We supply robot arms to builders of packing lines, who fit them into their own palletizing cells. They need a floor-standing four-axis palletizing arm, complete with pedestal and carton gripper.

1. Payload 160 kg at the tool face, gripper included. Reach 3,159 mm from the first axis to the tool's axis. The load always stays level.
2. Work all round: 180° to either side, and a full turn of the tool each way. At least 120°/s for base and arm, 270°/s for the tool.
3. Return to a taught place within 1 mm.
4. Cartons up to 45 kg, 600 x 400 mm, 390 to 430 mm high, with lids folded but not glued. They are taken by the 400 mm side at a conveyor's end and carried at up to 7 m/s² sideways. Open lanes run under them there, 40 mm wide and 30 mm deep, on 76 mm centres.
5. Stack 1,200 x 800 mm pallets to 1.6 m, pallet included.
6. The tool face takes our customers' tools: ten M10 and two 10 mm dowels at 30° steps on a 125 mm circle, 63 mm centre. The arm's foot also fits their frames: eight M20, at the corners of a 640 x 540 mm rectangle and of the same rectangle turned a quarter.
7. Bring 23 signal wires and six 8 mm air lines to the tool end.
8. 400 V and 24 V come from our separate controller, air at 6 bar. If power fails, arm and carton stay put. A runaway into the end of the base's turn must not break the main structure.
9. Indoors, carton dust, 5 to 40 °C. Cables are serviced with the arm on its pedestal.
10. At most 2,500 kg complete, on a floor patch within 1.15 m square.
11. 400 a year, at a works cost of EUR 42,000 without controller. We are a machine and fabrication shop with an outside foundry. We cannot grind gear teeth, and the foundry pours no wall over 60 mm.

---

**What the numbers ask**

The gripper may weigh about 100 kg, which with a 45 kg carton makes 145 kg of the 160. At full reach, 7 m/s² sideways asks 160 × 7 × 3.159 = 3,540 N m of the base axis for the payload alone. The top carton's base stands at 1,600 − 390 = 1,210 mm, and the gripper hangs below the tool face, so height matters as much as reach.

**Keeping weight off the far end**

Each kilogram beyond the elbow costs the shoulder 9.81 × 1.25 = 12 N m. That settles most of the layout.

| Choice | Alternative | Why it loses |
|---|---|---|
| Both arm motors at the shoulder, a push rod to the upper arm's tail | Drive at the elbow | Motor and reducer weigh 71 kg: 870 N m more on axis 2 |
| Two levelling rods and a triangle keep the tool level | A fifth motor at the wrist | Adds a drive, brake and cables where weight costs most |
| Pedestal 607 mm high | Arm on the floor | Carton base would reach 890 mm; 1,210 is needed |
| Fork under the carton, pad on its lid | Suction | The lids are not glued |
| | Side clamps | 45 × 9.81 / (2 × 0.3) = 740 N on each side, and room beside each carton |
| Sliding end stop | Fixed block | Block and nose have width, so ±180° is lost |

The lower arm is 1,250 mm and the upper 1,400 mm. Held 10° short of straight they span 2,640 mm. Shoulder offset (270) and wrist offset (250) bring the reach to just over 3,159 mm.

**Four axes, two motor sizes**

Axes 1 to 3 share one 30 N m motor, which saves cost in buying and spares. All four have cycloidal reducers; those of axes 1 and 4 are hollow for cables, behind a spur stage.

| Axis | Payload's demand, N m | Rated / peak, N m | Motor at top speed |
|---|---|---|---|
| 1 | 3,540 | 3,900 / 9,750 | 3,465 rpm at 140°/s |
| 2 | 160 × 9.81 × 1.25 = 1,960 | 4,900 / 12,250 | 4,370 rpm at 136°/s |
| 3 | 160 × 9.81 × 1.40 = 2,200 | 4,900 / 12,250 | 4,370 rpm at 136°/s |
| 4 | 80 kg m² (assumed) × 10 rad/s² = 800 | 490 / 1,220 | 4,070 rpm at 305°/s |

The motors run to 4,500 rpm. On axis 1 the motor gives 30 × 148.5 × 0.85 = 3,790 N m continuously, just under the reducer's rating.

The links' own weight comes on top. A counterweight on the crank relieves axis 3. For axis 2, three nested springs in a drum pull 17.5 kN with the arm level, on a 189 mm lever: 3.3 kN m. A roller bearing joins lower arm and crank, so the bearings of both reducers share the load.

**The push rod near straight and folded**

The crank's radius is 460 mm, but at either end of the arm angle the rod passes only 460 × sin 15° = 119 mm from the pivots. The drive's peak then puts 12,250 / 0.119 = about 100 kN in it. The 60 mm pins see about 100,000 × 23 / 21,200 = 108 MPa at the fillet, so they are tempered 42CrMo4, shrunk into crank and tail. The rod is bowed to pass the shoulder hub.

The linkage's passive pivots run on preloaded taper roller bearings, because play there goes straight into placing error. Their lip seals face outward: new grease pushes dust out.

**A full circle with an end**

The turret's nose pushes a dog along a greased channel, and 2° past either end the dog meets a mild steel sleeve. The drive's peak is 9,750 / 0.392 = 25 kN there. In a runaway the sleeve should fold at 150 kN. The payload alone brings 4.8 kJ at full reach and speed. With the arm's own share it is about 7.8 kJ, and the drive pushes on with its 25 kN meanwhile. So the sleeve must fold over at least 7,800 / (150 − 25) = 62.4 mm; a fold of 52 mm would leave 1.3 kJ to the castings. It is 118 mm long, 105 of it hollow, and should fold over 72 mm, which takes (150 − 25) × 72 = 9,000 J. A folded sleeve is replaced. Polyurethane buffers end axes 2 and 3.

**Holding a loose-lidded carton**

Three tines on 76 mm centres run out 500 mm through the conveyor's lanes. They are 25.4 x 19.05 mm and hinged under their sled, and they lie on a roller close behind the carton wall, so the sled takes no pitching moment. A cylinder swings a sponge pad onto the lid. For a 430 mm carton the tines bend at the roller with (441 N × 340 mm + 720 N × 420 mm) / 4,610 mm³ = 98 MPa.

When the carton drags the lever outward, the pad still presses with about 390 N. Friction then holds 0.3 × (390 + 441) + 0.6 × 390 = 480 N, where 45 × 7 = 315 N is asked. Detented valves and check valves keep the grip without power.

**Pieces and how they are made**

At 400 a year, sand patterns pay for the large hollow pieces; die-casting tools of this size would not. Castings have 1.5° draft and 3 mm of stock on most machined faces.

| Pieces | Material | Process |
|---|---|---|
| Base, turret, lower arm, crank, push rod, lug, balancer drum | Ductile iron | Sand cast, milled or turned |
| Elbow housing, upper arm, triangle, wrist | Aluminium A356, T6 | Sand cast, milled |
| Counterweight | Cast iron | Cored: 42 mm walls respect the foundry's 60 |
| Levelling rods | S355 tube, cast steel eyes | Welded, then both eyes bored together |
| Spur gears | 42CrMo4 | Finish-hobbed when tempered, then nitrided: no flank grinding |
| Pins and shafts | 42CrMo4 | Turned |
| Pedestal | S235 | Pipe and plate, welded, pads faced afterwards |
| Covers, cable stays | Mostly S235 | Mostly laser-cut, some bent |
| Gripper frame | Mostly 6061-T6 plate | Mostly laser-cut, edges tapped |
| Presser, tines | S355 | Laser-cut or sawn |

Bearing cups that turn against their load are shrunk 0.09 mm into the aluminium, to stay tight when it warms.

**Cables through the joints**

Sockets for power, encoders and user lines sit on one plate at the foot. The trunk rises through axis 1, clamped at mid travel, and twists 180° over 590 mm: 305° per metre. It then crosses elbow and wrist on their axes. The clips inside base and arms are closed through hatches, including one in the base's side. A rotary joint in the hollow flange feeds the gripper.

**Assembly and service**

Base and turret are joined first, then set on the pedestal. Lower arm and crank go between the cheeks, and their reducers and motors enter from outside, so each can be changed there. Upper arm, push rod, balancer, counterweight, wrist, levelling rods, harness and gripper follow.

**Check against the brief**

- Reach: met, 3,159 mm. Payload: to be tested for steady work at full reach. The payload's own demand is within the drives' peaks. The balancer bears a third to a half of axis 2's moment there, which leaves 3.3 to 6.6 kN m: under its peak, but perhaps over its rating. That moment must be worked out from the links' weights before release; above 4.9 kN m, axis 2 needs stronger springs or a larger drive. How long the arm may dwell there fully loaded is to be tested. Gripper and carton leave only 15 kg of the 160, so the gripper's estimated mass must be confirmed too.
- Level load: met by the linkage, whose rods are as long as the arms, 1,250 and 1,400 mm.
- Turning range and speeds: met; ±180°, ±360°, and 136, 140 and 305°/s. With a carton at full reach the base is held to 91°/s; the 7 m/s² asked would itself allow only 85°/s there.
- Return within 1 mm: to be tested.
- Cartons: size met, as the pad lands on lids 350 to 480 mm high and the tines fit the 40 x 30 mm lanes. Sideways hold met by calculation, 480 N where 8 m/s² asks 360; grip on real lids to be tested. The controller must cap sideways acceleration at 8 m/s² for the wrist bearing, and count the outward pull of the turn in it: √(8 / 3.159) = 1.59 rad/s, or 91°/s, at full reach. At 140°/s a carton would pull with 45 × 18.9 = 850 N and fly off.
- Pallet height: met; a carton's base can reach 1,497 mm. The fork's side plates hang 57 mm below that base, so each carton is set from the pallet's open end. Two by two allows this. The controller must keep the long gripper clear of floor and turret.
- Tool face: met, ten M10 and two 10 mm dowels on 125 mm, 63 mm centre. Foot pattern: met, eight M20 at 640 x 540 mm, both ways round. Lines: met, 23 wires and earth in a 24-pole socket, and six 8 mm hoses.
- Power failure: spring-applied brakes and detented valves; to be tested.
- Runaway: by calculation the sleeves suffice only up to 140°/s, 9.0 kJ taken where the arm brings 7.8. At the motor's 4,500 rpm it would bring 7.8 × (4,500 / 3,465)² = 13.2 kJ: missed, until an independent cut-off holds the speed or the sleeves take more. Whether nose, channel and foot bear the 150 kN is still to be calculated; the sleeves' fold is to be tested.
- Dust and temperature: to be tested.
- Cable service on the pedestal: met by the hatches.
- Mass: met; 1,700 + 430 + 100 = 2,230 kg, the last two estimated.
- Floor patch: met, 1,000 mm square.
- Foundry's 60 mm: missed at three places. The crank's four weight pads are 53 + 9 = 62 mm as cast, and must be made at least 2 mm thinner. Its hub's rim is 68 mm where the arm joins, and the levelling lug is nearly 80 mm thick above its foot; both must be thinned or cored to 60.
- Cost: not costed; a costing against the EUR 42,000 is due before release. One large motor type, sand castings, a pipe pedestal and unground gears serve it.

design.py (build123d, millimetres) builds the pieces and their assembly, and ends with product, the parts list, where each made piece names the folder of its shop programs. Its other words: bodies: what moves as one, the first standing still; joins: how the copies of a body hold; joints: a tree, each at 0 in the pose drawn; stops: copies that meet at the end of a range; loops: pins that close a linkage; couples: gears, screws, belts and cables; followers: pushed along until they touch; springs: their two ends; order: each copy with the way it comes from, and how far; show: about six seconds of the product at work; stands: false if it is held, hung or bolted down; mounted: what a wall, door or bench holds; pushed: stays until it is moved on; yearly: how many are made in a year; spec: the ratings, loads, sizes and flows of such a product; drives: what moves each axis; tools: tool points with their payload; unit: two parts of one bought reducer or screw; harnesses: wires and cables with their ends, holds and runs, cut to length. Part 1 of 6:

FILE: design.py
"""Four-axis parallel-link palletizing robot, 160 kg payload and 3,159 mm reach, on its pedestal, with a carton gripper.

Each link is drawn with X forward (or along it), Y up and Z along its pivots, toward the robot's right.
"""

import math
from collections import defaultdict, namedtuple
from functools import cache

from build123d import *


# ---- Linkage
SHOULDER = (270, 880)
LOWER_ARM = 1250
UPPER_ARM = 1400
TOOL = (250, -300)
CRANK_PIN = (-458, 40)
REAR_PIN = (-310, 140)
TOP_PIN = (440, 345)
POSE = {"S": -45, "L": 15, "U": -13, "T": -20}
RANGE = {"S": (-180, 180), "L": (-45, 90), "U": (-120, 15.5), "T": (-360, 360)}
ARM_ANGLE = (20, 170)  # between lower and upper arm

# ---- Shop sizes
STOCK = 3
DRAFT = math.tan(math.radians(1.5))
FIT, TIGHT, SHRINK = 0.04, 0.03, 0.09  # steel is shrunk into aluminium, so that an H7 bore still grips it when 30 K warmer
END_MILL = 15.875
PITCH = {3: 0.5, 4: 0.7, 5: 0.8, 6: 1, 8: 1.25, 10: 1.5, 12: 1.75, 16: 2, 20: 2.5}
CLEAR = {3: 3.4, 4: 4.5, 5: 5.5, 6: 6.6, 8: 9, 10: 11, 12: 13.5, 16: 17.5, 20: 22}
HEAD = {3: (5.5, 2.5), 4: (7, 3), 5: (8.5, 4), 6: (10, 5), 8: (13, 6), 10: (16, 8), 12: (18, 10), 16: (24, 14), 20: (30, 17)}  # ISO 4762: head, key
SHEET, PLATE, THICK = 6.35, 9.53, 12.7
GROOVE, CRUSH = (3.175, 1.9), 2.1  # a face groove squeezes a 2.4 cord by 21%, a chamfer round a spigot a 1.5 cord by 18%

FLIP, UP, DOWN, AHEAD, ASTERN = Rot(180, 0, 0), Rot(-90, 0, 0), Rot(90, 0, 0), Rot(0, 90, 0), Rot(0, -90, 0)


def polar(r, angle):
    return r * math.cos(math.radians(angle)), r * math.sin(math.radians(angle))


def ring(count, circle, start=0):
    return [Pos(*polar(circle / 2, start + 360 * k / count)) for k in range(count)]


def corners(dx, dy):
    return [Pos(i * dx / 2, j * dy / 2) for i, j in ((-1, -1), (1, -1), (1, 1), (-1, 1))]


def on_posts(circle, *angles):
    """Bolts through the three posts of a reducer's carrier."""
    return [Pos(*polar(circle / 2, post + angle)) for post in (0, 120, 240) for angle in angles]


def facing(xy, z, way):
    """A seat on a pivot's axis that looks to the right (1) or the left (-1)."""
    return Pos(*xy, z) if way > 0 else Pos(*xy, z) * FLIP


def on(seat, places, z=0):
    return [seat * Pos(0, 0, z) * place for place in places]


def lift(seat, z):
    return seat * Pos(0, 0, z)


# ---- Pedestal (Z up)
FLOOR_PLATE = (1000, 25.4)
COLUMN = (508, 12.7, 547)
TOP_PLATE, TOP_STOCK = (720, 35), 38.1  # the four pads that the base stands on are faced after welding
PEDESTAL = FLOOR_PLATE[1] + COLUMN[2] + TOP_PLATE[1]
GUSSET = [(0, 0), (185, 0), (185, 25), (85, 190), (85, 450), (130, 530), (130, COLUMN[2]), (0, COLUMN[2])]
GUSSET_T = 15.88
ANCHORS = corners(880, 880) + ring(4, 880)
PEDESTAL_VENT = 300

# ---- Base (Z up)
FOOT, FOOT_T, FOOT_PAD = 720, 40, 160
FOOT_PADS = corners(FOOT - FOOT_PAD, FOOT - FOOT_PAD)
FOOT_QUARTER = [(345, 45, 15), (338, 150, -60), (345, 235, 15), (335, 295, 25), (295, 335, 25), (235, 345, 15), (150, 338, -60), (45, 345, 15)]
FOOT_BOLTS = corners(640, 540) + corners(540, 640)
FOOT_DOWELS = [Pos(x, 300) for x in (-220, 220)]
FOOT_PILOTS = [Pos(320, y) for y in (-320, 320)]
FOOT_RIB, FOOT_RIB_T = [(236, 36, 4), (345, 36, 4), (236, 125, 4)], 20
DRUM, DRUM_WALL = 496, 28
DECK = (150, 185)
BOX_END, BOX_WIDE, BOX_HIGH, BOX_WALL = -530, 280, 270, 22
BOX_SEAT = Pos(BOX_END, 0, 140) * ASTERN * Rot(0, 0, -90)
PANEL = (280, 256)
PANEL_SCREWS = corners(258, 200) + [Pos(0, y) for y in (-118, 118)]
TRUNK_SOCKETS = {"Encoder socket": (Pos(12, -40), 86, 103), "Power socket": (Pos(80, -40), 112, 130)}  # bulkhead housings 16B and 24B: place, cut-out, screws
SOCKET_CUT, SOCKET_SCREWS = 35, 32  # across
BUS_COVER, BUS_COVER_AT, BUS_HOLE, BUS_SCREWS = (40, 40), Pos(-33, -14), 13, corners(28, 28)
USER_SOCKET, USER_BORE, USER_SCREWS = Pos(-65, -62), 36, corners(36, 36)
BASE_PORTS = [Pos(x, y) for y in (50, 85) for x in (15, 55, 95)]
PORT_HOLE, PIPE = 20.5, (16.662, 1.337)  # Rc 3/8
BOARD, BOARD_AT, BOARD_SCREWS, BOARD_POST = (70, 46, 1.6), Pos(-62, 70), corners(60, 36), 10
BATTERY, BATTERY_CLIP = (18, 52), Pos(-78, 5)
# Plate, base and pedestal each have an earth screw of their own, with a toothed washer on a spot that is masked when they are painted
EARTH, EARTH_LUG, TOOTHED, RING_TAG = Pos(-26, -88), BOX_SEAT * Pos(30, -88, -45), 0.7, 1
BOND = (Pos(-110, -315, FOOT_T), Pos(-170, -TOP_PLATE[0] / 2, TOP_PLATE[1] / 2) * DOWN)  # on the base's foot, and in the top plate's edge
TRUNK_OFF, TRUNK_STAY = 29, (76.2, 50.8, 50)  # from the trunk to its clip's screw; the angle under the deck that carries that clip
TRUNK_STAY_AT = Location(Plane((-121, TRUNK_OFF, DECK[0]), (0, 0, -1), (-1, 0, 0)))
TRUNK_STAY_SCREWS, BASE_CLIP = [Pos(0, 34, z) * AHEAD for z in (-14, 14)], Pos(66, SHEET) * UP * Rot(0, 0, 192)
BASE_HATCH = Pos(-75, -DRUM / 2 - 4, 106) * DOWN  # the clip is closed and opened through it, with the robot on its pedestal
# Axis 1 turns a full circle, so its stop is a dog that the turret's nose slides along a greased channel on the hood. Its finger never leaves the nose's way, and is always met from the side.
# 2 degrees past either end it reaches a mild steel sleeve. That bears the drive's 25 kN unharmed; in a runaway it folds at 150 kN over 72 mm, takes the arm's 7.8 kJ and the drive's push, and is renewed
STRIKER, STRIKER_Z = (392, 25), (298, 346)
DOG_SEAT, DOG_TRAVEL, DOG_FOOT, DOG_FINGER = Pos(-454, 0, BOX_HIGH), 61, (59.6, 82.55, 57.15), (87, 44, 31)
CRUSH_SLEEVE = (44, 4, 105, 118)  # outside, wall, hollow length, length
CHANNEL, CHANNEL_WALL, CHANNEL_GATE = (60, 2 * (DOG_TRAVEL + CRUSH_SLEEVE[3]) + DOG_FOOT[1], 58), 24, (340, 23)  # the finger runs in a gate in the inner wall: its length and sill
BED = (CHANNEL[0] + 2 * CHANNEL_WALL, CHANNEL[1] + 2 * CHANNEL_WALL)
BED_TOP, GATE_SILL = lift(DOG_SEAT, CHANNEL[2]), DOG_SEAT * Pos((CHANNEL[0] + CHANNEL_WALL) / 2, 0, CHANNEL_GATE[1])
CRUSH_SEATS = [DOG_SEAT * Pos(0, way * CHANNEL[1] / 2, CHANNEL[2] / 2) * turn for way, turn in ((1, DOWN), (-1, UP))]
STOP_COVER_X = (-BED[0] / 2, CHANNEL[0] / 2 - 2)
STOP_COVER_SCREWS = [Pos(STOP_COVER_X[0] + 12, y) for y in (-210, -70, 70, 210)] + [Pos(STOP_COVER_X[1] - 12, way * (BED[1] - CHANNEL_WALL) / 2) for way in (1, -1)]

# ---- Servo motors and cycloidal reducers
Motor = namedtuple("Motor", "side spigot circle screw flange frame brake length cap shaft reach key tip socket")
BIG = Motor(180, 114.3, 200, 12, 18, 195, 243, 287, 104, 35, 60, (10, 8, 40), 10, 40)
SMALL = Motor(130, 110, 145, 8, 12, 130, 170, 205, 80, 22, 58, (6, 6, 36), 8, 17)
SPIGOT, COLLAR, PLUG_OUT = 5, 6, 22
Reducer = namedtuple("Reducer", "foot mouth carrier race bore discs top cranks pin sun posts case")
ARM_CASE = [(135, 6), (135, 54), (140, 54), (140, 66), (162.5, 66), (162.5, 96), (140, 96), (140, 102)]
S_CASE = [(212.5, 9), (212.5, 50), (242.5, 50), (242.5, 95), (210, 95), (210, 108)]
T_CASE = [(94, 9), (94, 13), (111, 13), (111, 77), (92, 77), (92, 83)]
ARM_RV = Reducer(-6, 0, 112, 127, 26.5, (32, 68), 90, 62, 11, 25, (50, 104, 32), ARM_CASE)
S_RV = Reducer(0, 52, 170, 192, 66, (40, 80), 105, 118, 16, 64.5, (95, 158, 30), S_CASE)
T_RV = Reducer(0, 36, 78, 88, 43.5, (28, 52), 68, 62, 6, 42.5, (52, 73, 28), T_CASE)
PILOT = 6
# Eighteen M16 hold 22.5 kN m by friction, and with the dowel the 24.5 kN m of an emergency stop.
ARM_OUT_BOLTS, ARM_CASE_BOLTS = on_posts(178, -24, -8, 8, 24) + on_posts(128, -11.5, 11.5), ring(24, 303, 7.5)
S_OUT_BOLTS, S_CASE_BOLTS = on_posts(260, -20, 0, 20), ring(16, 455, 11.25)
T_OUT_BOLTS, T_CASE_BOLTS = ring(6, 100, 15), ring(12, 204, 15)
DRIVE_DOWEL, ARM_DOWEL, S_DOWEL, T_DOWEL = (16, 40), Pos(*polar(88, 60)), Pos(*polar(130, 300)), Pos(*polar(62, 225))
S_DRAIN, T_DRAIN = Rot(0, 0, 70) * Pos(152, 0), Rot(0, 0, 45) * Pos(62, 0)  # old grease leaves through the carrier, to a plug in the piece under it
S_DRAIN_PLUG = lift(S_DRAIN, DECK[1] - 18) * Pos(93, 0) * AHEAD
# Both spur stages run at 13 m/s, too fast for teeth as quenched. The shop grinds no flanks, so they are finish-hobbed in tempered steel and nitrided, which leaves their form.
# At the drives' peaks the flanks bear 580 MPa at most, where this steel endures 750, and 1,000 nitrided
Stage = namedtuple("Stage", "module pinion wheel wide web bore screw circle")
S_STAGE = Stage(3, 24, 108, 30, 14, 96, 8, 112)
T_STAGE = Stage(2, 32, 80, 20, 10, 63, 5, 74)
BACKLASH = 0.15
ARM_RATIO, S_RATIO, T_RATIO = 192.75, 33, 32
O_RINGS = {f"{joint} O-ring": (2 * rv.case[-1][0] - 3, 2) for joint, rv in (("Turret", S_RV), ("Arm", ARM_RV), ("Wrist", T_RV))}  # bore, cord
O_RINGS |= {"Turret face O-ring": (118, 2.4), "Arm face O-ring": (204, 2.4), "Wrist face O-ring": (78, 2.4), "Drain face O-ring": (14, 2.4),
            "Large motor O-ring": (114, 1.5), "Small motor O-ring": (110, 1.5)}


def centres(stage):
    return stage.module * (stage.pinion + stage.wheel) / 2


# ---- Turret
S_OUT = Pos(0, DECK[1]) * UP
TURRET_FOOT = DECK[1] + S_CASE[3][1]
TURRET_BRIM = [(0, TURRET_FOOT - STOCK), (248, TURRET_FOOT - STOCK), (254, 288), (356, 288), (360, 293), (360, 313), (355, 318), (322, 322), (311, 336), (0, 336)]
TURRET_R, TURRET_WALL, TURRET_KNEE, TURRET_LIP, TURRET_LEAN = 310, 22, 450, 700, 180
TURRET_SIDES = (-292, 292)
RECESS = [(105, 690, 14), (108, 535, 14), (140, 528, 14), (375, 712, 14)]
RECESS_RIM = [(110, 690, 30), (112, 525, 30), (150, 520, 30), (392, 708, 30)]
RECESS_ROOT = [(110, 690, 30), (112, 480, 30), (235, 480, 30), (420, 690, 30)]  # where the rim leaves the drum
HORN = [(345, 1165, 42), (250, 1040, 16), (410, 985, 16)]
S_PAD, S_ANGLE, S_CHAMBER, S_DOME = 410, -110, 352, 396
S_MOTOR = Pos(0, S_PAD) * UP * Rot(0, 0, S_ANGLE) * Pos(centres(S_STAGE), 0) * Rot(0, 0, 90)
S_SLEEVE, S_SEAL, SLEEVE_BUSH = (90, 80), (90, 110, 12), (68, 25, 6)
S_GREASE = [Pos(0, S_PAD) * UP * Pos(*polar(150, a)) for a in (-25, 25)]
L_OUT, U_OUT = Pos(0, 0, -180) * Rot(0, 180, 0), facing((0, 0), 195, 1)
CHEEK_R, CHEEK = 187, (10, 140)
CHEEK_BORES, CHEEK_STOCK = (274, 328), 5  # round the reducer's body and its flange; both are cored small and bored
CHEEK_WEB = [(*SHOULDER, CHEEK_R - 6), (76, 690, 24), (120, 530, 30), (350, 690, 24)]
WINDOW = [(132, 650, 18), (132, 568, 18), (150, 568, 18), (215, 620, 18), (215, 650, 18)]
# A stay on each side holds the motor's leads in the middle of the window and again below the plugs; a clip on the bay's edge holds those of axis 1
LEAD_STAY, LEAD_STAY_BEND = (112, 125, 30), 65  # foot, leg, width
LEAD_STAYS = [facing((164, 617), way * (TURRET_R - 1), way) for way in (-1, 1)]
LEAD_STAY_SCREWS, LEAD_CLIPS = [Pos(x, 0) for x in (-100, -82)], [Rot(0, -LEAD_STAY_BEND, 0) * Pos(x, 0) * FLIP for x in (34, 112)]
BAY_X = 50
BAY_CLIP = Pos(BAY_X, 650, TURRET_R - 1 - TURRET_WALL / 2) * ASTERN * Rot(0, 0, 90)
MOTOR_PLATE = (124, 145, 250)  # rim, motor face, boss
PLATE_GREASE = [Pos(0, y) for y in (107, -107)]  # in at the top, out at the bottom
CRADLE, CRADLE_R, CRADLE_WALL, CRADLE_AXIS = (-420, -110), 192, 30, 790
# Buffers stand 2 to 3 degrees past both ends of axes 2 and 3. They meet the lower arm, a spur on its hub, and a peg on the crank
BUFFER = (48, 34)
OVERRUN, HUB_SPUR, HUB_SPUR_Z, PEG, PEG_AT, PEG_Z = 2, (66, -210), (-82, -34), 56, (225, 228), (230, 252)
LIP_BUFFERS = [Pos(455, TURRET_LIP + 4, z) * UP for z in (-85, 85)]
SPUR_BUFFER = Pos(*SHOULDER) * Pos(HUB_SPUR[0] + BUFFER[1], HUB_SPUR[1], sum(HUB_SPUR_Z) / 2) * ASTERN
PEG_ENDS = [Pos(*SHOULDER) * Rot(0, 0, PEG_AT[1] + end + way * OVERRUN) for end, way in zip(RANGE["U"], (-1, 1))]
PEG_BUFFERS = [end * Pos(PEG_AT[0], way * (PEG / 2 + BUFFER[1]), PEG_Z[0]) * turn for end, way, turn in zip(PEG_ENDS, (-1, 1), (UP, DOWN))]
PEG_LUG = [(242, 78, 10), (236, 104, 10), (112, 132, 10), (150, 78, 10)]
BUFFERS = [*LIP_BUFFERS, SPUR_BUFFER, *PEG_BUFFERS]
CRADLE_BOSSES = [facing((-215, 732), -326, -1), facing((-235, 652), -290, -1)]  # for the shipping bracket
BRIDGE_FOOT = [Pos(100, S_PAD, z) * UP for z in (-35, 35)]
BRIDGE_X, BRIDGE_TRUNK, BRIDGE_WING = 62, 700, (90, 680)

# ---- Spring balancer (X from the trunnions to the rod's eye)
TRUNNION, BALANCER_Z, BALANCER_ARM = (-335, 875), -135, 200
CAN_R, CAN_WALL, CAN_ENDS, CAN_FRONT = 150, 14, (-215, 305), 30
CAN_BOSS, EAR = 153, (160, 194, 76)  # trunnion faces; the ears' inner face, outer face, radius
LID_SCREWS, TRUNNION_SCREWS = ring(12, 274, 15), ring(6, 96)
BUSH = (40, 48, 22)
ROD_LENGTH, PISTON = 578, (240, 20)
CAN_NOSE, ROD_GUIDE, GUIDE_FLANGE, GUIDE_SCREWS = 307, (64, 144), (100, 18), ring(4, 82, 45)
GUIDE_BUSH, WIPER = (40, 50, 30), (40, 50, 7)
ROD_EYE, CLEVIS = (34, 44, 70), (-180, -162, -108, -84)
SPRINGS = {"Outer spring": (20, 236, 6.75, 560, 0), "Inner spring": (16, 184, 8.75, 570, 4), "Core spring": (12, 140, 11.75, 605, 8)}  # wire, outside, active coils, free, step on the piston
# Together they pull 6.1 kN with the lower arm upright and 17.5 kN with it level: a third to a half of its moment. They then bear 640, 680 and 725 MPa.

# ---- Pivots
ROD_BEARING, ARM_BEARING, TRIANGLE_BEARING = (40, 68, 19, 14.5), (60, 95, 23, 17.5), (65, 100, 23, 17.5)  # ISO 355: 32008, 32012, 32013
ROD_SEAL, PUSH_SEAL, ARM_SEAL, TRIANGLE_SEAL, INPUT_SEAL = (45, 62, 8), (70, 85, 8), (75, 95, 10), (75, 100, 10), (50, 72, 8)
HUB_BEARING, HUB_PIN, HUB_PIN_Z = (55, 100, 31), (60, 42), 122  # between lower arm and crank, so that both cheeks carry the arm
SEAL_CAP = (85, 10)
SHIM = 0.5  # DIN 988; made up from rings of 0.1 to 0.5 at assembly, until the pair has a light preload
Pivot = namedtuple("Pivot", "bearing seal boss fit flange pin_screws pilot eye wide cap_screws")  # a flanged pin in a boss, and a rod's eye on two bearings
ROD_PIVOT = Pivot(ROD_BEARING, ROD_SEAL, 65, -FIT, 92, ring(4, 70, 45), 0, 98, 56, ring(4, 83, 45))  # a levelling rod's 15 kN give 45 MPa at the pin's fillet
# With the arms stretched or folded the push rod holds 29 kN, and 100 kN at the drive's peak: 31 and 108 MPa at the pin's fillet, 29 and 100 MPa at the edge of its seat.
PUSH_PIVOT = Pivot(ARM_BEARING, PUSH_SEAL, 90, SHRINK, 120, ring(6, 98), 3, 126, 64, ring(6, 110))
GAP, SEAL_LAND, PIN_FLANGE, CAP_T, CAP_LIP = 2, 10, 8, 6, -8
WASHER_T, CAP_BOSS = 5, 15
FORK_IN, FORK_OUT, NOSE, NOSE_GAP = 94, 150, 88, 42
STUB_FLANGE, STUB_HOLES, STUB_SEAT = (116, 10), ring(12, 97), 34
STUB_SCREWS, STUB_JACKS, ELBOW_SCREWS = STUB_HOLES[::2], STUB_HOLES[3::6], [p for k, p in enumerate(STUB_HOLES) if k % 6 != 3]
PUSH_Z, REAR_Z, TOP_Z = 100, -375, -170
EYE_OFF = ROD_PIVOT.wide / 2 + GAP
CRANK_SEAT, TAIL_SEAT = facing(CRANK_PIN, PUSH_Z + EYE_OFF, -1), facing(CRANK_PIN, PUSH_Z - EYE_OFF, 1)
ROD_TUBE, ROD_NECK, ROD_SPIGOT = (57.15, 4), 95, (48.9, 20)
# Tube and eye are butt-welded through the whole wall, in a 45 degree groove with the spigot as backing: 668 mm2, and 22 MPa at 15 kN. The weld metal is left out
WELD_ROOT = (50.4, 3)  # a step that sets the root gap and melts into the root: diameter, length

# ---- Lower arm. Rows: x, y0, y1, z0, z1, corner radius
LOWER_ROWS = [(40, -140, 125, -168, 116, 30), (150, -132, 92, -162, 116, 30), (300, -132, 52, -132, 114, 28), (480, -132, 42, -114, 112, 26), (800, -138, 42, -114, 114, 26),
              (980, -134, 42, -134, 134, 26), (1100, -110, 48, -140, 140, 24), (1190, -78, 60, -140, 140, 22), (1255, -62, 62, -140, 140, 20)]
LOWER_WALL, HUB_R, HUB, HUB_END, FORK_R = 15, 160, (-180, 125), 42, 74
HUB_SLOT = (-30, 50, 48, 312)  # from z, to z, from and to angle
SCOOP = [(800, -140), (1010, -58), (1125, -25), (1125, 110), (1370, 110), (1370, -190), (800, -190)]
HATCH, HATCH_HOLE, HATCH_SCREWS = (190, 116), (140, 76), corners(130, 92)
# A degree past either end of the arm angle a buffer in the arm's back is met: folded by the push rod's lower eye, stretched by the upper arm's tail.
# The drive's peak puts 27 kN on it. The back is hollowed so that the castings stay clear for 2 degrees more, with the buffer 16 mm shorter
BACK_FLOOR, BACK_CHANNEL, BACK_SCALLOP, BUFFER_WELL = 24, (725, 1200), (180, 46), 68  # the scallops' diameter, and where they begin
PUSH_PINS_HOME = [(Pos(x, 0) * Rot(0, 0, end + way - 180) * Pos(*CRANK_PIN)).position for x, end, way in zip((0, LOWER_ARM), ARM_ANGLE, (-1, 1))]
ARM_BUFFERS = [Pos(pin.X, pin.Y - (PUSH_PIVOT.eye + rim) / 2 - BUFFER[1], z) * UP for pin, rim, z in zip(PUSH_PINS_HOME, (2, 8), (86, 25))]
LOWER_HATCHES = [Pos(450, 52, -22) * UP, Pos(960, BACK_FLOOR) * UP]
HATCH_CLIP = Pos(0, 23, -64) * Rot(0, 0, 90)  # on a ledge behind the window
ELBOW_NIPPLE = Pos(LOWER_ARM + FORK_R - 0.8, 0, 36 - FORK_OUT) * AHEAD
SPACER, CLIP_WASHER = 30, 1.6

# ---- Crank, counterweight, push rod. Outlines: circles (x, y, r) that a belt runs round, or hollow corners where r is negative
CRANK_Z = (130, 195)
CRANK = [(0, 0, HUB_R - 4), (-250, 100, -200), (*CRANK_PIN, 62), (-545, 98, -50), (-650, 175, 44), (-755, 175, 44), (-755, -55, 44), (-650, -55, 44), (-500, -40, -150), (-260, -50, -150)]
CRANK_POCKET = [(-205, 45, 20), (-360, 45, 20), (-360, 15, 20), (-205, -10, 20)]
WEIGHT_BOLTS, WEIGHT_SINK = [Pos(x, y) for x in (-650, -755) for y in (-50, 165)], 20  # their heads lie sunk, clear of the push rod
WEIGHT_ROWS = [(-235, 615, 730, 345), (-150, 590, 895, 385), (0, 560, 905, 405), (130, 548, 890, 400), (270, 545, 850, 360), (400, 550, 800, 285)]  # y, from and to behind the shoulder, outer z
WEIGHT_TOP = 402
WEIGHT_WALL, WEIGHT_VENTS = 42, (-115, 50)  # the foundry pours no wall over 60, so it is hollow
PUSH = [(0, 0, 53), (300, 110, -250), (830, 110, -120), (965, 118, 72), (1050, 46, -80), (LOWER_ARM, 0, 53), (940, -15, 250), (300, -15, 250)]
PUSH_T, PUSH_HOLE = 40, (960, 118, 46)
PUSH_CAPS = [facing((x, 0), way * (PUSH_PIVOT.wide + GAP - EYE_OFF), way) for x, way in ((0, -1), (LOWER_ARM, 1))]

# ---- Elbow housing and upper arm
JOINT_X, JOINT_T, JOINT_Y, JOINT_WASHER = 270, 22, (-4, 214), 2.5
JOINT = Pos(JOINT_X, sum(JOINT_Y) / 2) * AHEAD
JOINT_ROWS = (-96, 96)
JOINT_BOLTS, JOINT_DOWELS = [Pos(x, y) for y in JOINT_ROWS for x in (-66, -24, 24, 66)], [Pos(0, y) for y in JOINT_ROWS]
ELBOW_ROWS = [(-465, -4, 86, 0, 65, 14), (-330, 4, 142, -8, 67, 18), (-170, 22, 196, -72, 80, 22), (-70, 6, 204, -83, 83, 22), (100, 0, 204, -83, 83, 22), (255, 4, 204, -82, 82, 22)]
UPPER_ROWS = [(282, 32, 180, -76, 76, 26), (450, 31, 176, -72, 72, 26), (720, 12, 140, -67, 67, 26), (820, -22, 128, -65, 65, 26),
              (1080, -32, 100, -62, 62, 26), (1250, -62, 80, -78, 78, 24), (1400, -62, 62, -83, 83, 22)]
UPPER_WALL, TAIL_WALL, NOSE_R = 12, 8, 70  # the tail, which the push rod loads from one side, has that much more wall
UPPER_HATCHES = [Pos(470, 21) * DOWN, Pos(1040, -44) * DOWN]
ELBOW_HATCH = Pos(135, 125, 87)
ELBOW_BOSS = (160, 80, 50)
NOSE_PAD = Pos(1255, -70) * DOWN

# ---- Triangle and lug
TRIANGLE = [(0, 0, 66), (*TOP_PIN, 42), (-150, 165, 34), (-150, 85, 34)]
TRIANGLE_Z, TRIANGLE_HUB = (-236, -206), (-292, -171)
TRIANGLE_TAIL = [(-315, 98, 182, -340, -286, 12), (-240, 72, 200, -325, -272, 12), (-160, 42, 205, -262, -218, 12), (-80, 14, 205, -233, -209, 10)]
TRIANGLE_RIB = [(-300, 150, 190, -338, -290, 14), (-200, 176, 220, -322, -240, 14), (-60, 212, 258, -290, -203, 14), (200, 280, 326, -274, -203, 14), (425, 340, 384, -261, -204, 14)]
LUG_SEAT = facing((-110, 822), BALANCER_Z - EAR[1] - 4, -1)
LUG_FOOT, LUG_BOLTS, LUG_DOWELS = (230, 96, 24), corners(190, 52), [Pos(x, 0) for x in (-95, 95)]
LUG_ROWS = [(782, 32, 188, -366, -342, 10), (860, 20, 170, -452, -342, 14), (930, -4, 125, -464, -385, 14), (965, -8, 100, -465, -408, 14), (1020, -4, 84, -465, -409, 14)]  # up, then back
LUG_POCKET = [(-38, 930, 12), (-88, 930, 12), (-120, 880, 12), (-48, 880, 12)]

# ---- Wrist
WRIST_SIDE, WRIST_WALL, WRIST_FRONT, WRIST_BOTTOM, T_PAD = -128, 30, 381, -195, -105
WRIST = [(0, 0, 78), (132, -168, 24), (WRIST_FRONT - 14, -180, 12), (WRIST_FRONT - 2, -14, -60), (404, 150, 40), (444, 265, -60), (*TOP_PIN, 48), (345, 275, -80), (72, 78, -60)]
WRIST_EAR = [(0, 0, 68), (140, -168, 22), (164, -130, 12), (120, -70, -60)]
WRIST_CASE = [(135, -106, 20), (WRIST_FRONT - 20, -106, 20), (WRIST_FRONT - 30, 115, 30), (295, 160, 26), (205, 160, 26), (135, 118, 20)]
WRIST_RIB = [(-150, -380, -350, -120, 140, 7), (-10, -380, -350, -120, 140, 7), (140, -441, -400, -120, 10, 7), (250, -441, -392, -120, -58, 7), (330, -466, -410, -120, -80, 7)]  # up, then back
WRIST_COVER, WRIST_COVER_AT, WRIST_COVER_SCREWS = (58, 86), facing((298, 117), WRIST_SIDE, -1), corners(38, 64)
WRIST_FACE = Pos(WRIST_FRONT - 2, 0) * AHEAD
WRIST_PORTS = [Pos(x, y) for x in (42, 76) for y in (-22, -53, -84)]
WRIST_SOCKET = Pos(-8, -53)
WRIST_PAD, WRIST_PAD_AT, WRIST_PANEL, WRIST_RIM = (132, 94), Pos(30, -53), 24, (12, 14)  # a raised rim guards socket and ports: its width and height
WRIST_WINDOW, WRIST_WINDOW_AT = (70, 44), Pos(-15, 36)
WRIST_SPOT, WRIST_TAB = (149, 11), Rot(0, 0, 240) * Pos(FORK_R + 4, 0)  # the tab carries the pivot's zero mark
WRIST_CLIP = Pos(150, T_PAD, -23) * UP * Rot(0, 0, 90)
WRIST_DATUM = Pos(TOOL[0], (T_PAD + WRIST_BOTTOM) / 2, 187)
WRIST_POCKETS = [(Pos(160, -112), 44), (Pos(338, -112), 44), (Pos(146, 86), 34), (Pos(348, 92), 34)]
T_OUT = Pos(TOOL[0], WRIST_BOTTOM - T_CASE[3][1]) * UP
T_MOTOR = Pos(TOOL[0], T_PAD, centres(T_STAGE)) * UP * Rot(0, 0, 180)
T_GREASE = [Pos(TOOL[0] + x, T_PAD, -55) * UP for x in (-45, 45)]
T_CHAMBER, T_SLEEVE, T_SEAL = 172, (60, 52), (60, 80, 8)
STAY_ARM, STAY_SCREWS = 64, [Pos(0, y) for y in (-14, 14)]
STAY_PAD = Pos(TOOL[0] - STAY_ARM, T_PAD + 6) * UP
FLANGE, FLANGE_CENTRE = (160, WRIST_BOTTOM - T_CASE[3][1] - TOOL[1]), (63, 8)
TOOL_BOLTS = [p for k, p in enumerate(ring(12, 125)) if k % 6]
TOOL_DOWELS = ring(2, 125)

# ---- Tooling holes, by which the large pieces are screwed to the gantry mill's table
TOOLING_D = 8.5
TOOLING = {"Top plate": ring(4, 660), "Base": corners(300, 570), "Turret": [Pos(-240, -240), Pos(20, -340), Pos(40, 338)],
           "Lower arm": [Pos(200, -90), Pos(200, 40), Pos(1150, -50), Pos(1150, 20)], "Crank": [Pos(-700, 60), Pos(-560, 25), Pos(-280, 25)],
           "Push rod": [Pos(200, 150), Pos(620, 195), Pos(1110, 100)],
           "Elbow housing": [Pos(-370, 60), Pos(-30, 150)], "Upper arm": [Pos(340, 140), Pos(1200, 45)], "Triangle": [Pos(-30, 130), Pos(230, 230)],
           "Wrist housing": [Pos(105, 45), Pos(350, 220), Pos(310, -70)], "Wrist deck": [at for at, _ in WRIST_POCKETS[:3]]}

# ---- Gripper (origin on the tool face)
GRIP_W = 200
ADAPTER, ADAPTER_SINK, ADAPTER_PILOT = (230, 38), 18, FLANGE_CENTRE[0] - 0.15  # the pilot leads it in, the dowels locate it
SWIVEL, SWIVEL_FLANGE, SWIVEL_SCREWS, SWIVEL_STEM = (48, 130), (80, 6), ring(4, 66, 45), (30, 252, 24)  # a rotary joint in the hollow flange; its stem's flats are held
SIDE_PLATE = [(120, 0), (-190, 0), (-425, -75), (-420, -550), (-370, -1010), (-370, -1045), (-200, -1045), (-200, -237), (-42, -148), (120, -50)]
SPINE_X, SPINE_Y, SPINE_SLOT = -345, (-1040, -70), (-882, -640, 56)
COVER_X, COVER_Y = -208, (-1040, -480)
SHELF_Y, SHELF_X = -512, (-540, SPINE_X - THICK / 2)
PRESS_X, PRESS_STROKE, PRESS_BODY, PRESS_SCREWS = -485, 160, (94, 428), corners(72, 72)  # ISO 15552, bore 80
PRESS_ROD, PRESS_THREAD, PRESS_PISTON = 46, 40, (345, 375)
PRESS_PORT = Pos(0, PRESS_BODY[0] / 2, PRESS_BODY[1] - 20) * UP  # its hose runs down the barrel's left side
COUPLER, COUPLER_STUD = (50, 62, 142), 42  # it floats between rod and slide: diameter, from and to below the barrel
KNEE, KNEE_T, KNEE_Z = (150, 190), 15.88, 85  # two knees tie the shelf to the spine
KNEE_SCREWS = {"shelf": (-485, -415), "spine": (-550, -690)}
SWITCH, SWITCH_SLOT = (9, 30, 6), 2.5
RAIL, RAIL_TOP, RAIL_SCREWS = (23, 22, 390), -151, [Pos(0, -15 - 60 * k) for k in range(7)]
CARRIAGE, CARRIAGES, CARRIAGE_SCREWS = (48, 40, 104), [Pos(0, y) for y in (-210, -322)], corners(35, 50)
SLIDE_TOP, SLIDE_W, SLIDE_RIB = -172, 120, 50
# The slide pulls the lever down by two links, through 60 degrees, with 340 to 390 N m at the 5 bar of its regulator. Its pad lands over the tines on cartons 350 to 480 high.
# A carton that drags the lever outward is still pressed with 390 N. With friction of 0.3 on the tines and 0.6 on the pad it is held by 500 N, where 50 kg at 8 m/s2 ask 400.
# A flow control meters that stroke to 150 mm/s, and the pad is sponge rubber, which cushions and grips.
LEVER_PIVOT, LINK_HEAD, LINK_FOOT_Y, LINK_W = (-310, -128), (-160, -90), -420, 28
PRESS_ARM, PRESS_ARM_Z, PRESS_ARM_END, PRESS_BAR = (25.4, 2), 50, 562, 130  # the arms end 30 short, clear of the swinging pad
BOW = (-20, 265, 72, 15)  # from x, to x, rise, depth
# Each bow is a rib welded along its arm, and carries the links' bar in a horn, so that no weld crosses a tube's tension side.
# The lever's 325 N m give 16 MPa at the bar's welds, 20 MPa at the rib's end, and 52 MPa at most in plain metal.
BOW_RIB, BOW_HORN = (430, 20), (50, 52)  # to x, height; width, height
PIVOT_BUSH, PIVOT_SHOULDER = (10, 12, 8), 10
PAD, PAD_X, PAD_DROP, PAD_PLATE = (235, 75, 150), 538, 21, (170, 152)
GUARD_Y, GUARD_BACK, GUARD_TAPER = (-995, -530), -520, 60
WALL_X, WALL_W, FORK_Y = -150, 252, (-1372, -1000)  # the wall's face stands ahead of the whole fork but the tines
FORK_FRONT = WALL_X - THICK
FORK_PLATE = [(FORK_FRONT, FORK_Y[1]), (-463, FORK_Y[1]), (-463, -1180), (-1010, -1180), (-1010, -1275), (-463, FORK_Y[0]), (FORK_FRONT, FORK_Y[0])]  # its tail
WALL_GAP, WALL_SCREWS = 3, (-1024, -1176, -1300)
FORK_WINDOWS = [(-235, -1108, 116, 108), (-386, -1114, 56, 58), (-220, -1272, 78, 50), (-386, -1272, 78, 50)]
FORK_DECK_Y, FORK_DECK_X = -1196, (-1005, FORK_FRONT - 1)
FORK_STROKE, RODLESS, RODLESS_X, RODLESS_SCREWS = 500, (740, 52, 90), -632, corners(710, 64)
SLED, SLED_X, SLED_SCREWS = (150, 22), -885, corners(110, 76)
TINE, TINES, TINE_SCREWS = (25.4, 19.05, 800), (-76, 0, 76), (20, 120)
# The tines' carrier is hinged under the middle of the sled, and the tines lie on a roller, so neither play nor wear shifts the load.
# Carton and presser put 3.5 kN on the roller, 2.4 kN and no pitching moment on the sled, and 100 MPa in the tines
SLED_PLATE_T, ROLLER, ROLLER_X, ROLLER_BEARING = 15.88, (34.925, 25.4), -190, (12, 28, 8)  # ISO 15: 6001
AXLE, AXLE_SHIM, AXLE_THREAD = 15.875, 1, 16
VALVE, VALVE_Y, VALVE_SCREWS = (130, 56, 40), -995, [Pos(x, 0) for x in (-57, 57)]
SENSOR, SENSOR_AT, SENSOR_SCREWS = (12, 32, 20), Pos(-80, -1110), [Pos(0, y) for y in (-12.7, 12.7)]
ADAPTER_DOWELS = [(x, -20) for x in (-98, 98)]
SIDE_SCREWS = {"adapter": [(x, ADAPTER_DOWELS[0][1]) for x in (-66, -22, 22, 66)], "spine": [(SPINE_X, y) for y in range(-110, -1000, -140)],
               "cover": [(COVER_X, y) for y in (-520, -740, -960)], "shelf": [(x, SHELF_Y) for x in (-368, -406)]}
LAP_SCREWS, LAP_DOWELS = ([(x, -1024) for x in row] for row in ((-250, -285, -320), (-222, -348)))
DECK_SCREWS = [(x, FORK_DECK_Y) for x in (-200, -310, -375, -440, -710, -980)]
GUARD_SCREWS = [(-400, -570), (-384, -720)]
GROMMET = (40, 32, 48, 2.2)  # hole, bore, flange, its thickness


# ======== Frames of the links, as posed

ARM_F = Location(Plane((0, 0, PEDESTAL), (-1, 0, 0), (0, 1, 0)))
BASE_F = ARM_F * UP * Rot(0, 0, -POSE["S"])
FLOOR_F = lift(BASE_F, -PEDESTAL)
SHOULDER_F = ARM_F * Pos(*SHOULDER)
LEAN, SLOPE = Rot(0, 0, 90 - POSE["L"]), Rot(0, 0, POSE["U"])
LOWER_F, CRANK_F = SHOULDER_F * LEAN, SHOULDER_F * SLOPE
ELBOW_F = LOWER_F * Pos(LOWER_ARM, 0) * LEAN.inverse()
UPPER_F = ELBOW_F * SLOPE
WRIST_F = UPPER_F * Pos(UPPER_ARM, 0) * SLOPE.inverse()
PUSH_F = CRANK_F * Pos(*CRANK_PIN, PUSH_Z) * SLOPE.inverse() * LEAN
REAR_F = SHOULDER_F * Pos(*REAR_PIN, REAR_Z) * LEAN
TOP_F = ELBOW_F * Pos(*TOP_PIN, TOP_Z) * SLOPE
GRIP_F = WRIST_F * Pos(*TOOL) * Rot(0, POSE["T"], 0)
PULL = (Pos(*SHOULDER) * LEAN * Pos(0, BALANCER_ARM)).position - Vector(*TRUNNION)
CAN_F = ARM_F * Pos(*TRUNNION, BALANCER_Z) * Rot(0, 0, math.degrees(math.atan2(PULL.Y, PULL.X)))
SPRING_SEAT = CAN_ENDS[1] - CAN_FRONT
SPRING_FITTED = SPRING_SEAT - PULL.length + ROD_LENGTH


# ======== Forms that many pieces share

def belt(circles, inset=0.0, plane=Plane.XY):
    """The outline that runs anticlockwise round circles (x, y, r); a negative r rounds a hollow corner at (x, y)."""
    normals = [math.atan2(b[1] - a[1], b[0] - a[0]) - math.acos((max(a[2], 0) - max(b[2], 0)) / math.dist(a[:2], b[:2])) for a, b in zip(circles, circles[1:] + circles[:1])]
    pulleys = []
    for (x, y, r), a, b in zip(circles, normals[-1:] + normals, normals):
        out = -r / (1 + math.cos(a - b)) if r < 0 else 0
        pulleys.append((x + out * (math.cos(a) + math.cos(b)), y + out * (math.sin(a) + math.sin(b)), r - inset))
    pairs = zip(pulleys, pulleys[1:] + pulleys[:1])

    def rim(circle, angle):
        return plane.from_local_coords((circle[0] + circle[2] * math.cos(angle), circle[1] + circle[2] * math.sin(angle)))

    edges = []
    for k, (a, b) in enumerate(pairs):
        way = math.copysign(1, a[2])
        wrap = way * (way * (normals[k] - normals[k - 1]) % math.tau)
        edges.append(Edge.make_three_point_arc(rim(a, normals[k - 1]), rim(a, normals[k - 1] + wrap / 2), rim(a, normals[k])))
        edges.append(Edge.make_line(rim(a, normals[k]), rim(b, normals[k])))
    return Face(Wire(edges))


def slab(circles, z0, z1, parting=None, edge=4, plane=Plane.XY):
    """A cast plate with draft from its parting and rounded edges."""
    parting = min(max((z0 + z1) / 2 if parting is None else parting, z0), z1)
    with BuildPart() as plate:
        loft([belt(circles, DRAFT * abs(z - parting), plane.offset(z)) for z in sorted({z0, parting, z1})], ruled=True)
        if edge:
            fillet([e for e in plate.edges() if any(z != parting and abs(plane.to_local_coords(e @ 0.5).Z - z) < 0.01 for z in (z0, z1))], edge)
    return plate.part


def boss(xy, d, z0, z1, parting=None, edge=2):
    """A round cast boss, d across at its parting."""
    parting = min(max((z0 + z1) / 2 if parting is None else parting, z0), z1)
    with BuildPart() as hub:
        with BuildSketch(Plane((*xy, 0), (1, 0, 0), (0, -1, 0))) as half:
            Polygon((0, z0), *[(d / 2 - DRAFT * abs(z - parting), z) for z in sorted({z0, parting, z1})], (0, z1), align=None)
            if edge:
                fillet([v for v in half.vertices() if v.X > 1 and abs(v.Y - parting) > 0.01], edge)
        revolve(axis=Axis((*xy, 0), (0, 0, 1)))
    return hub.part


def turned(profile, at=Location()):
    """A solid of revolution from its half section (r, z)."""
    with BuildPart() as body:
        with BuildSketch(Plane(at * DOWN)):
            Polygon(*profile, align=None)
        revolve(axis=Axis(at.position, Plane(at).z_dir))
    return body.part


def tube(d, bore, z0, z1, at=Location()):
    return turned([(bore / 2, z0), (d / 2, z0), (d / 2, z1), (bore / 2, z1)], at)


def block(size, z0, z1, at=Location(), r=0):
    with BuildPart() as bar:
        with BuildSketch(Plane(lift(at, z0))):
            RectangleRounded(*size[:2], r) if r else Rectangle(*size[:2])
        extrude(amount=z1 - z0)
    return bar.part


def prism(points, z0, z1, r=0, at=Location()):
    with BuildPart() as bar:
        with BuildSketch(Plane(lift(at, z0))) as outline:
            Polygon(*points, align=None)
            if r:
                fillet(outline.vertices(), r)
        extrude(amount=z1 - z0, dir=Plane(at).z_dir)
    return bar.part


def even(rows, count=18):
    """Rows at even steps, on curves that pass through the given ones and never overshoot."""
    rates = [[(v - u) / (b[0] - a[0]) for u, v in zip(a, b)] for a, b in zip(rows, rows[1:])]
    slopes = [rates[0], *([2 * p * q / (p + q) if p * q > 0 else 0 for p, q in zip(a, b)] for a, b in zip(rates, rates[1:])), rates[-1]]
    out = []
    for i in range(count):
        x = rows[0][0] + (rows[-1][0] - rows[0][0]) * i / (count - 1)
        k = min(sum(row[0] <= x for row in rows), len(rates)) - 1
        h = rows[k + 1][0] - rows[k][0]
        t = (x - rows[k][0]) / h
        out.append([(1 + 2 * t) * (1 - t) ** 2 * a + t * (1 - t) ** 2 * h * p + t * t * (3 - 2 * t) * b + t * t * (t - 1) * h * q
                    for a, b, p, q in zip(rows[k], rows[k + 1], slopes[k], slopes[k + 1])])
    return out


def section(x, y0, y1, z0, z1, r, parting, at):
    """A box section across X with round corners, drafted both ways from the parting."""
    mid = (z0 + z1) / 2 if parting is None else parting
    low, high = DRAFT * (mid - z0), DRAFT * (z1 - mid)
    with BuildSketch(Plane(at * Location(Plane.YZ.offset(x)))) as box:
        Polygon((y0, mid), (y0 + low, z0), (y1 - low, z0), (y1, mid), (y1 - high, z1), (y0 + high, z1), align=None)
        fillet([v for v in box.vertices() if abs(v.Y - mid) > 0.01], r)
    return box.sketch.face()


def limb(rows, wall=0, parting=None, at=Location(), ruled=False):
    """A flowing body through rows; with a wall, the room inside it."""
    rows = [(x, y0 + wall, y1 - wall, z0 + wall, z1 - wall, max(r - wall, 6)) for x, y0, y1, z0, z1, r in rows]
    with BuildPart() as body:
        loft([section(*row, parting, at) for row in (rows if ruled else even(rows))], ruled=ruled)
    return body.part


def sector(r0, r1, a0, a1, z0, z1):
    with BuildPart() as body:
        with BuildSketch(Plane(Rot(0, 0, a0) * DOWN)):
            Polygon((r0, z0), (r1, z0), (r1, z1), (r0, z1), align=None)
        revolve(axis=Axis.Z, revolution_arc=a1 - a0)
    return body.part


def teeth(module, count, z):
    """An involute spur gear's outline, 20 degrees, with a tooth on +X."""
    pitch = module * count / 2
    base, root, tip = pitch * math.cos(math.radians(20)), pitch - 1.25 * module, pitch + module

    def half(r):
        roll, mesh = math.acos(min(base / r, 1)), math.radians(20)
        return math.degrees((math.pi * module - 2 * BACKLASH) / (4 * pitch) + math.tan(mesh) - mesh - math.tan(roll) + roll)

    foot = max(base, root)
    with BuildSketch(Plane.XY.offset(z)) as gear:
        with BuildLine():
            for k in range(count):
                a, step = 360 * k / count, 360 / count
                for way in (-1, 1):
                    ThreePointArc(*[polar(r, a + way * half(r)) for r in (foot, (foot + tip) / 2, tip)])
                    if foot > root:
                        Line(polar(root, a + way * half(foot)), polar(foot, a + way * half(foot)))
                Line(polar(tip, a - half(tip)), polar(tip, a + half(tip)))
                Line(polar(root, a + half(foot)), polar(root, a + step - half(foot)))
        make_face()
    return gear.sketch


# ======== Machined features. Each stands on a seat whose Z points out of the metal.

Cut = namedtuple("Cut", "kind at d depth inner lead", defaults=[0])


def faced(seat, d, inner=0, depth=STOCK):
    return [Cut("face", seat, d, depth, inner)]


def flat(seat, size, depth=STOCK):
    return [Cut("flat", seat, size[0], depth, size[1])]


def pocket(seat, size, depth):
    """Walls and floor of a cored pocket; the seat is its floor."""
    return [Cut("pocket", seat, size[0], depth, size[1])] + flat(seat, size)


def sided(seat, size, depth=STOCK):
    """A face cut with the flank of an end mill that stands along the seat's X."""
    return [Cut("side", seat, size[0], depth, size[1])]


def bored(seat, d, depth, rough=0, lead=0.8):
    return [Cut("bore", seat, d, depth, rough, lead)]


def drilled(seats, d, depth):
    return [Cut("drill", seat, d, depth, 0) for seat in seats]


def reamed(seats, d, depth):
    return [Cut("ream", seat, d, depth, d - (0.1 if d < 13 else 0.5)) for seat in seats]


def tapped(seats, m, depth):
    return [Cut("tap", seat, m, depth, round(m - PITCH[m] + 0.01, 1)) for seat in seats]


def sunk(seats, d, depth):
    """Spot faces and counterbores: the seat is their floor."""
    return [Cut("sink", seat, d, depth, 0) for seat in seats]


def grooved(seat, o_ring):
    return [Cut("groove", seat, sum(O_RINGS[o_ring]), GROOVE[1], GROOVE[0])]


def pilot_depth(cut):
    return cut.depth + (3 * PITCH[cut.d] if cut.kind == "tap" else 0)


def cutter(cut):
    r, deep = cut.d / 2, pilot_depth(cut)
    if cut.kind in ("flat", "pocket"):
        return block((cut.d, cut.inner), 0, cut.depth + 1, cut.at, END_MILL / 2)
    if cut.kind == "side":
        return block((END_MILL, cut.inner), -r, r, lift(cut.at, END_MILL / 2) * AHEAD, END_MILL / 2 - 0.01)
    if cut.kind in ("face", "sink"):
        return tube(cut.d, 0, 0, cut.depth + 1, cut.at)
    if cut.kind == "groove":
        return tube(cut.d + cut.inner, cut.d - cut.inner, -deep, 0, cut.at)
    if cut.lead:
        return turned([(0, -deep), (r, -deep), (r, -cut.lead), (r + cut.lead, 0), (0, 0)], cut.at)
    if cut.kind in ("bore", "drill", "ream"):
        return tube(cut.d, 0, -deep, 0, cut.at)
    return turned([(0, -deep), (cut.inner / 2, -deep), (cut.inner / 2, -cut.depth), (r, -cut.depth), (r, 0), (0, 0)], cut.at)


def machine(cuts):
    """Takes the features out of the piece that is being built."""
    for kind in ("face", "flat", "pocket", "side", "bore", "groove", "sink", "drill", "ream", "tap"):
        if tools := [cutter(cut) for cut in cuts if cut.kind == kind]:
            add(tools, mode=Mode.SUBTRACT)


def tooling(name, top, depth=None, way=Location()):
    """Without a depth, the holes are drilled from both sides."""
    seats = on(way, TOOLING[name], top)
    return drilled(seats if depth else seats + [lift(seat, -2 * top) * FLIP for seat in seats], TOOLING_D, depth or 10 * TOOLING_D - 0.5)


def pin_seat_cuts(seat, pivot=ROD_PIVOT):
    """A boss that holds a rod's pin; the seat looks at the rod's eye."""
    back, d = lift(seat, -pivot.boss) * FLIP, pivot.seal[0]
    return faced(seat, pivot.eye + 12) + faced(back, pivot.eye + 12, depth=3 * STOCK) + bored(back, d, pivot.boss + 1, d - 2 * STOCK) + tapped(on(back, pivot.pin_screws), 8, 20)


def pin_boss(seat, pivot=ROD_PIVOT, parting=None):
    ends = sorted(lift(seat, z).position.Z for z in (STOCK, -pivot.boss - STOCK))
    return boss((seat.position.X, seat.position.Y), pivot.eye + 8, *ends, parting, 3)


def eye_cuts(seat, pivot):
    """An eye for two taper roller bearings and a lip seal; the seat takes its cap."""
    rough, back = pivot.seal[1] - 2 * STOCK, lift(seat, -pivot.wide) * FLIP
    return (faced(seat, pivot.eye + 12, rough) + faced(back, pivot.eye + 12, rough) + bored(seat, pivot.bearing[1], pivot.wide - SEAL_LAND, rough)
            + bored(back, pivot.seal[1], SEAL_LAND + 1, rough) + tapped(on(seat, pivot.cap_screws), 6, 14))


def fork_cuts(xy, left=STUB_SCREWS):
    """Two ears that hold stub shafts."""
    seats = [facing(xy, way * FORK_OUT, way) for way in (1, -1)]
    rough = ARM_SEAL[0] - 2 * STOCK
    return [cut for seat, holes in zip(seats, (STUB_SCREWS, left))
            for cut in faced(seat, 2 * FORK_R + 6, rough) + bored(seat, ARM_SEAL[0], FORK_OUT - FORK_IN + 1, rough) + tapped(on(seat, holes), 8, 20)]


def nose_cuts(xy):
    """The two bearing seats of a link that turns in a fork."""
    seats = [facing(xy, way * NOSE, way) for way in (1, -1)]
    return [cut for seat in seats for cut in faced(seat, 2 * NOSE_R + 6, 80) + bored(seat, ARM_BEARING[1] - SHRINK, STUB_SEAT, 82)
            + bored(lift(seat, -STUB_SEAT), SEAL_CAP[0], NOSE - STUB_SEAT - NOSE_GAP + 0.5, 82)]


def grease_way(seat, depth, d):
    """From a nipple in a pin's end to its journal."""
    return tapped([seat], 8, 10) + drilled([seat], 6.8, depth + 3) + drilled([lift(seat, -depth) * Pos(d / 2, 0) * AHEAD], 4, d / 2)


def pinion_room(seat, motor, stage):
    r, floor = stage.module * (stage.pinion / 2 + 1) + 5, -motor.reach - 4
    return turned([(0, floor - 15), (motor.shaft / 2 + 11, floor - 15), (motor.shaft / 2 + 11, floor), (r, floor), (r, 10), (0, 10)], seat)


def motor_seat_cuts(seat, motor, stage):
    rough = stage.module * stage.pinion
    return faced(seat, motor.circle + 42, rough) + bored(seat, motor.spigot, SPIGOT + 1, rough, CRUSH) + tapped(on(seat, ring(4, motor.circle, 45)), motor.screw, 2 * motor.screw + 4)

# ======== Castings: the body as moulded, its core, and what is machined

@cache
def base_body():
    foot = [(c * x - s * y, s * x + c * y, r) for c, s in ((1, 0), (0, 1), (-1, 0), (0, -1)) for x, y, r in FOOT_QUARTER]
    hood = [(x, y, 10) for x, y in ((-270, -130), (-270, 130), (BOX_END + 14, 130), (BOX_END + 14, -130))]
    tunnel = [(x, y, 10) for x, y in ((-180, -124), (-180, 124), (-300, 124), (-300, -124))]
    with BuildPart() as base:
        add(slab(foot, -STOCK, FOOT_T + 2, -STOCK))
        add(boss((0, 0), DRUM, FOOT_T, DECK[1] + PILOT - 2 + STOCK, FOOT_T, 6))
        fillet([e for e in base.edges().filter_by(GeomType.CIRCLE) if e.radius > 200 and abs(e.arc_center.Z - FOOT_T - 2) < 0.1], 12)
        add(slab(hood, -STOCK, BOX_HIGH, -STOCK, 2))
        add(slab(tunnel, 10, DECK[1] - 10, 10, 3))
        add(block(PANEL, -18, STOCK, BOX_SEAT, 8))
        add([slab(FOOT_RIB, *both(FOOT_RIB_T), edge=3, plane=Plane(Rot(0, 0, 45 + 90 * k) * DOWN)) for k in range(4)])
        add([block(BED, -CHANNEL_WALL, CHANNEL[2] + STOCK, DOG_SEAT, 8), block((HATCH[0] + 10, HATCH[1] + 44), -85, 0, BASE_HATCH * Pos(0, -17), 38)])
        add([block([side - 2 * STOCK for side in CHANNEL], STOCK, 80, DOG_SEAT, 8), block((2 * CHANNEL_WALL, CHANNEL_GATE[0] - 2 * STOCK), STOCK, 60, GATE_SILL)], mode=Mode.SUBTRACT)
        add([block((2 * FOOT, FOOT - 2 * FOOT_PAD), -10, 7, Rot(0, 0, a)) for a in (0, 90)], mode=Mode.SUBTRACT)  # it stands on its four corners
    return base.part


@cache
def base_core():
    inside = BOX_WIDE - 2 * BOX_WALL
    with BuildPart() as core:
        add(boss((0, 0), DRUM - 2 * DRUM_WALL, -40, DECK[0] - 2, -40, 12))
        add(tube(S_SLEEVE[0] - 2 * STOCK, 0, 100, 230))
        add(block((inside, PANEL[1] - 2 * BOX_WALL), -235, 50, BOX_SEAT, 14))
        add(block((inside - 30, 112), -380, -200, BOX_SEAT * Pos(0, -50), 14))
        add(block(HATCH_HOLE, -120, 30, BASE_HATCH, 36))
        add(block((28, 56), -24, 2, EARTH_LUG * Pos(0, -14), 12), mode=Mode.SUBTRACT)
    return core.part


def stop_cuts():
    return (flat(BED_TOP, (BED[0] + 6, BED[1] + 6)) + pocket(GATE_SILL, (2 * CHANNEL_WALL, CHANNEL_GATE[0]), CHANNEL[2] - CHANNEL_GATE[1]) + pocket(DOG_SEAT, CHANNEL[:2], CHANNEL[2])
            + tapped(on(BED_TOP, STOP_COVER_SCREWS), 6, 14) + drilled([lift(seat, -CHANNEL_WALL) * FLIP for seat in CRUSH_SEATS], CLEAR[10], CHANNEL_WALL + 1))


def earth_cuts(seat):
    return sunk([seat], 22, 2) + tapped([seat], 6, 14)


def hood_cuts():
    """The rim under the connector plate, and the earth lug behind it."""
    wide, high = PANEL
    rim = [(Pos(0, y), (wide + 6, BOX_WALL + 6)) for y in both(high - BOX_WALL)] + [(Pos(x, 0), (BOX_WALL + 16, high + 6)) for x in both(wide - BOX_WALL - 10)]
    return [cut for at, size in rim for cut in flat(BOX_SEAT * at, size)] + tapped(on(BOX_SEAT, PANEL_SCREWS), 6, 14) + earth_cuts(EARTH_LUG)


def base_cuts():
    deck, top, drain = Pos(0, 0, DECK[0]) * FLIP, Pos(0, 0, DECK[1] + PILOT - 2), lift(S_DRAIN, DECK[1])
    pads = [cut for pad in on(FLIP, FOOT_PADS) for cut in flat(pad, (FOOT_PAD + 10, FOOT_PAD + 10))]
    return (pads + faced(top, DRUM + 4, 2 * S_RV.carrier - 10) + bored(top, 2 * S_RV.carrier + 0.25, PILOT - 2, S_SLEEVE[0] - 2 * STOCK)
            + bored(Pos(0, 0, DECK[1]), S_SLEEVE[0], DECK[1] - DECK[0] + 3, S_SLEEVE[0] - 2 * STOCK) + grooved(Pos(0, 0, DECK[1]), "Turret face O-ring")
            + drilled(on(Pos(0, 0, DECK[1]), S_OUT_BOLTS), CLEAR[20], 40) + sunk(on(deck, S_OUT_BOLTS), 34, 2)
            + sunk(on(Pos(0, 0, FOOT_T), FOOT_BOLTS), 42, 2) + drilled(on(Pos(0, 0, FOOT_T), FOOT_BOLTS), CLEAR[20], FOOT_T + 1)
            + reamed(on(Pos(0, 0, FOOT_T + 2), FOOT_DOWELS), 20, FOOT_T + 3) + drilled(on(Pos(0, 0, FOOT_T + 2), FOOT_PILOTS), 12, FOOT_T + 3)
            + tooling("Base", FOOT_T + 2, FOOT_T + 6) + flat(TRUNK_STAY_AT * Pos(0, TRUNK_STAY[1] / 2) * AHEAD, (60, 60), 2) + tapped(on(TRUNK_STAY_AT, TRUNK_STAY_SCREWS), 6, 14)
            + reamed([lift(S_DOWEL, DECK[1])], DRIVE_DOWEL[0], DRIVE_DOWEL[1] / 2)
            + drilled([drain], 10, 24) + grooved(drain, "Drain face O-ring") + tapped([S_DRAIN_PLUG], 12, 16) + drilled([S_DRAIN_PLUG], 10.3, 93)
            + tapped(on(BASE_HATCH, HATCH_SCREWS), 6, 14) + stop_cuts() + hood_cuts() + earth_cuts(BOND[0]))


def make_base():
    with BuildPart() as base:
        add(base_body())
        add(base_core(), mode=Mode.SUBTRACT)
        machine(base_cuts())
    return base.part


def cradle(r, x0, x1, top):
    """The trough under the balancer."""
    with BuildPart() as trough:
        with BuildSketch(Plane.YZ.offset(x0)):
            with Locations((CRADLE_AXIS, BALANCER_Z)):
                Circle(r)
                Rectangle(2 * r, 2 * r + 2, align=(Align.MIN, Align.CENTER), mode=Mode.SUBTRACT)
                Rectangle(top - CRADLE_AXIS, 2 * r, align=(Align.MIN, Align.CENTER))
        extrude(amount=x1 - x0)
        fillet(trough.faces().sort_by(Axis.X)[0].edges(), 8)
    return trough.part


def turret_shell(wall, bottom, top):
    """The drum that leans forward under the shoulder."""
    r = TURRET_R - wall
    with BuildPart() as shell:
        add(tube(2 * r, 0, bottom, TURRET_KNEE, UP))
        lean = TURRET_LEAN * (top - TURRET_KNEE) / (TURRET_LIP - TURRET_KNEE)
        loft([belt([(0, 0, r - 1), (x, 0, r - 1)], 0, Plane(Pos(0, y) * UP)) for x, y in ((0.5, TURRET_KNEE), (lean, top))], ruled=True)
    return shell.part


def recess_rim(way):
    """The drum's flank swells to a slanting rim in front of the recess."""
    with BuildPart() as rim:
        loft([belt(outline, 0, Plane.XY.offset(way * z)) for outline, z in ((RECESS_ROOT, 120), (RECESS_RIM, TURRET_R - 2))], ruled=True)
        add(block((1000, 1000), TURRET_KNEE, TURRET_LIP, UP), mode=Mode.INTERSECT)
    return rim.part


def lead_window(z0, z1):
    """The core of a window in a wall from z0 to z1; both mouths are flared and rounded."""
    with BuildPart() as core:
        loft([belt(WINDOW, -flare, Plane.XY.offset(z)) for flare, z in ((10, z0 - 3), (0, z0 + 7), (0, z1 - 7), (10, z1 + 3))], ruled=True)
        fillet([e for e in core.edges() if min(abs(e.center().Z - z) for z in (z0 + 7, z1 - 7)) < 0.01], 12)
    return core.part
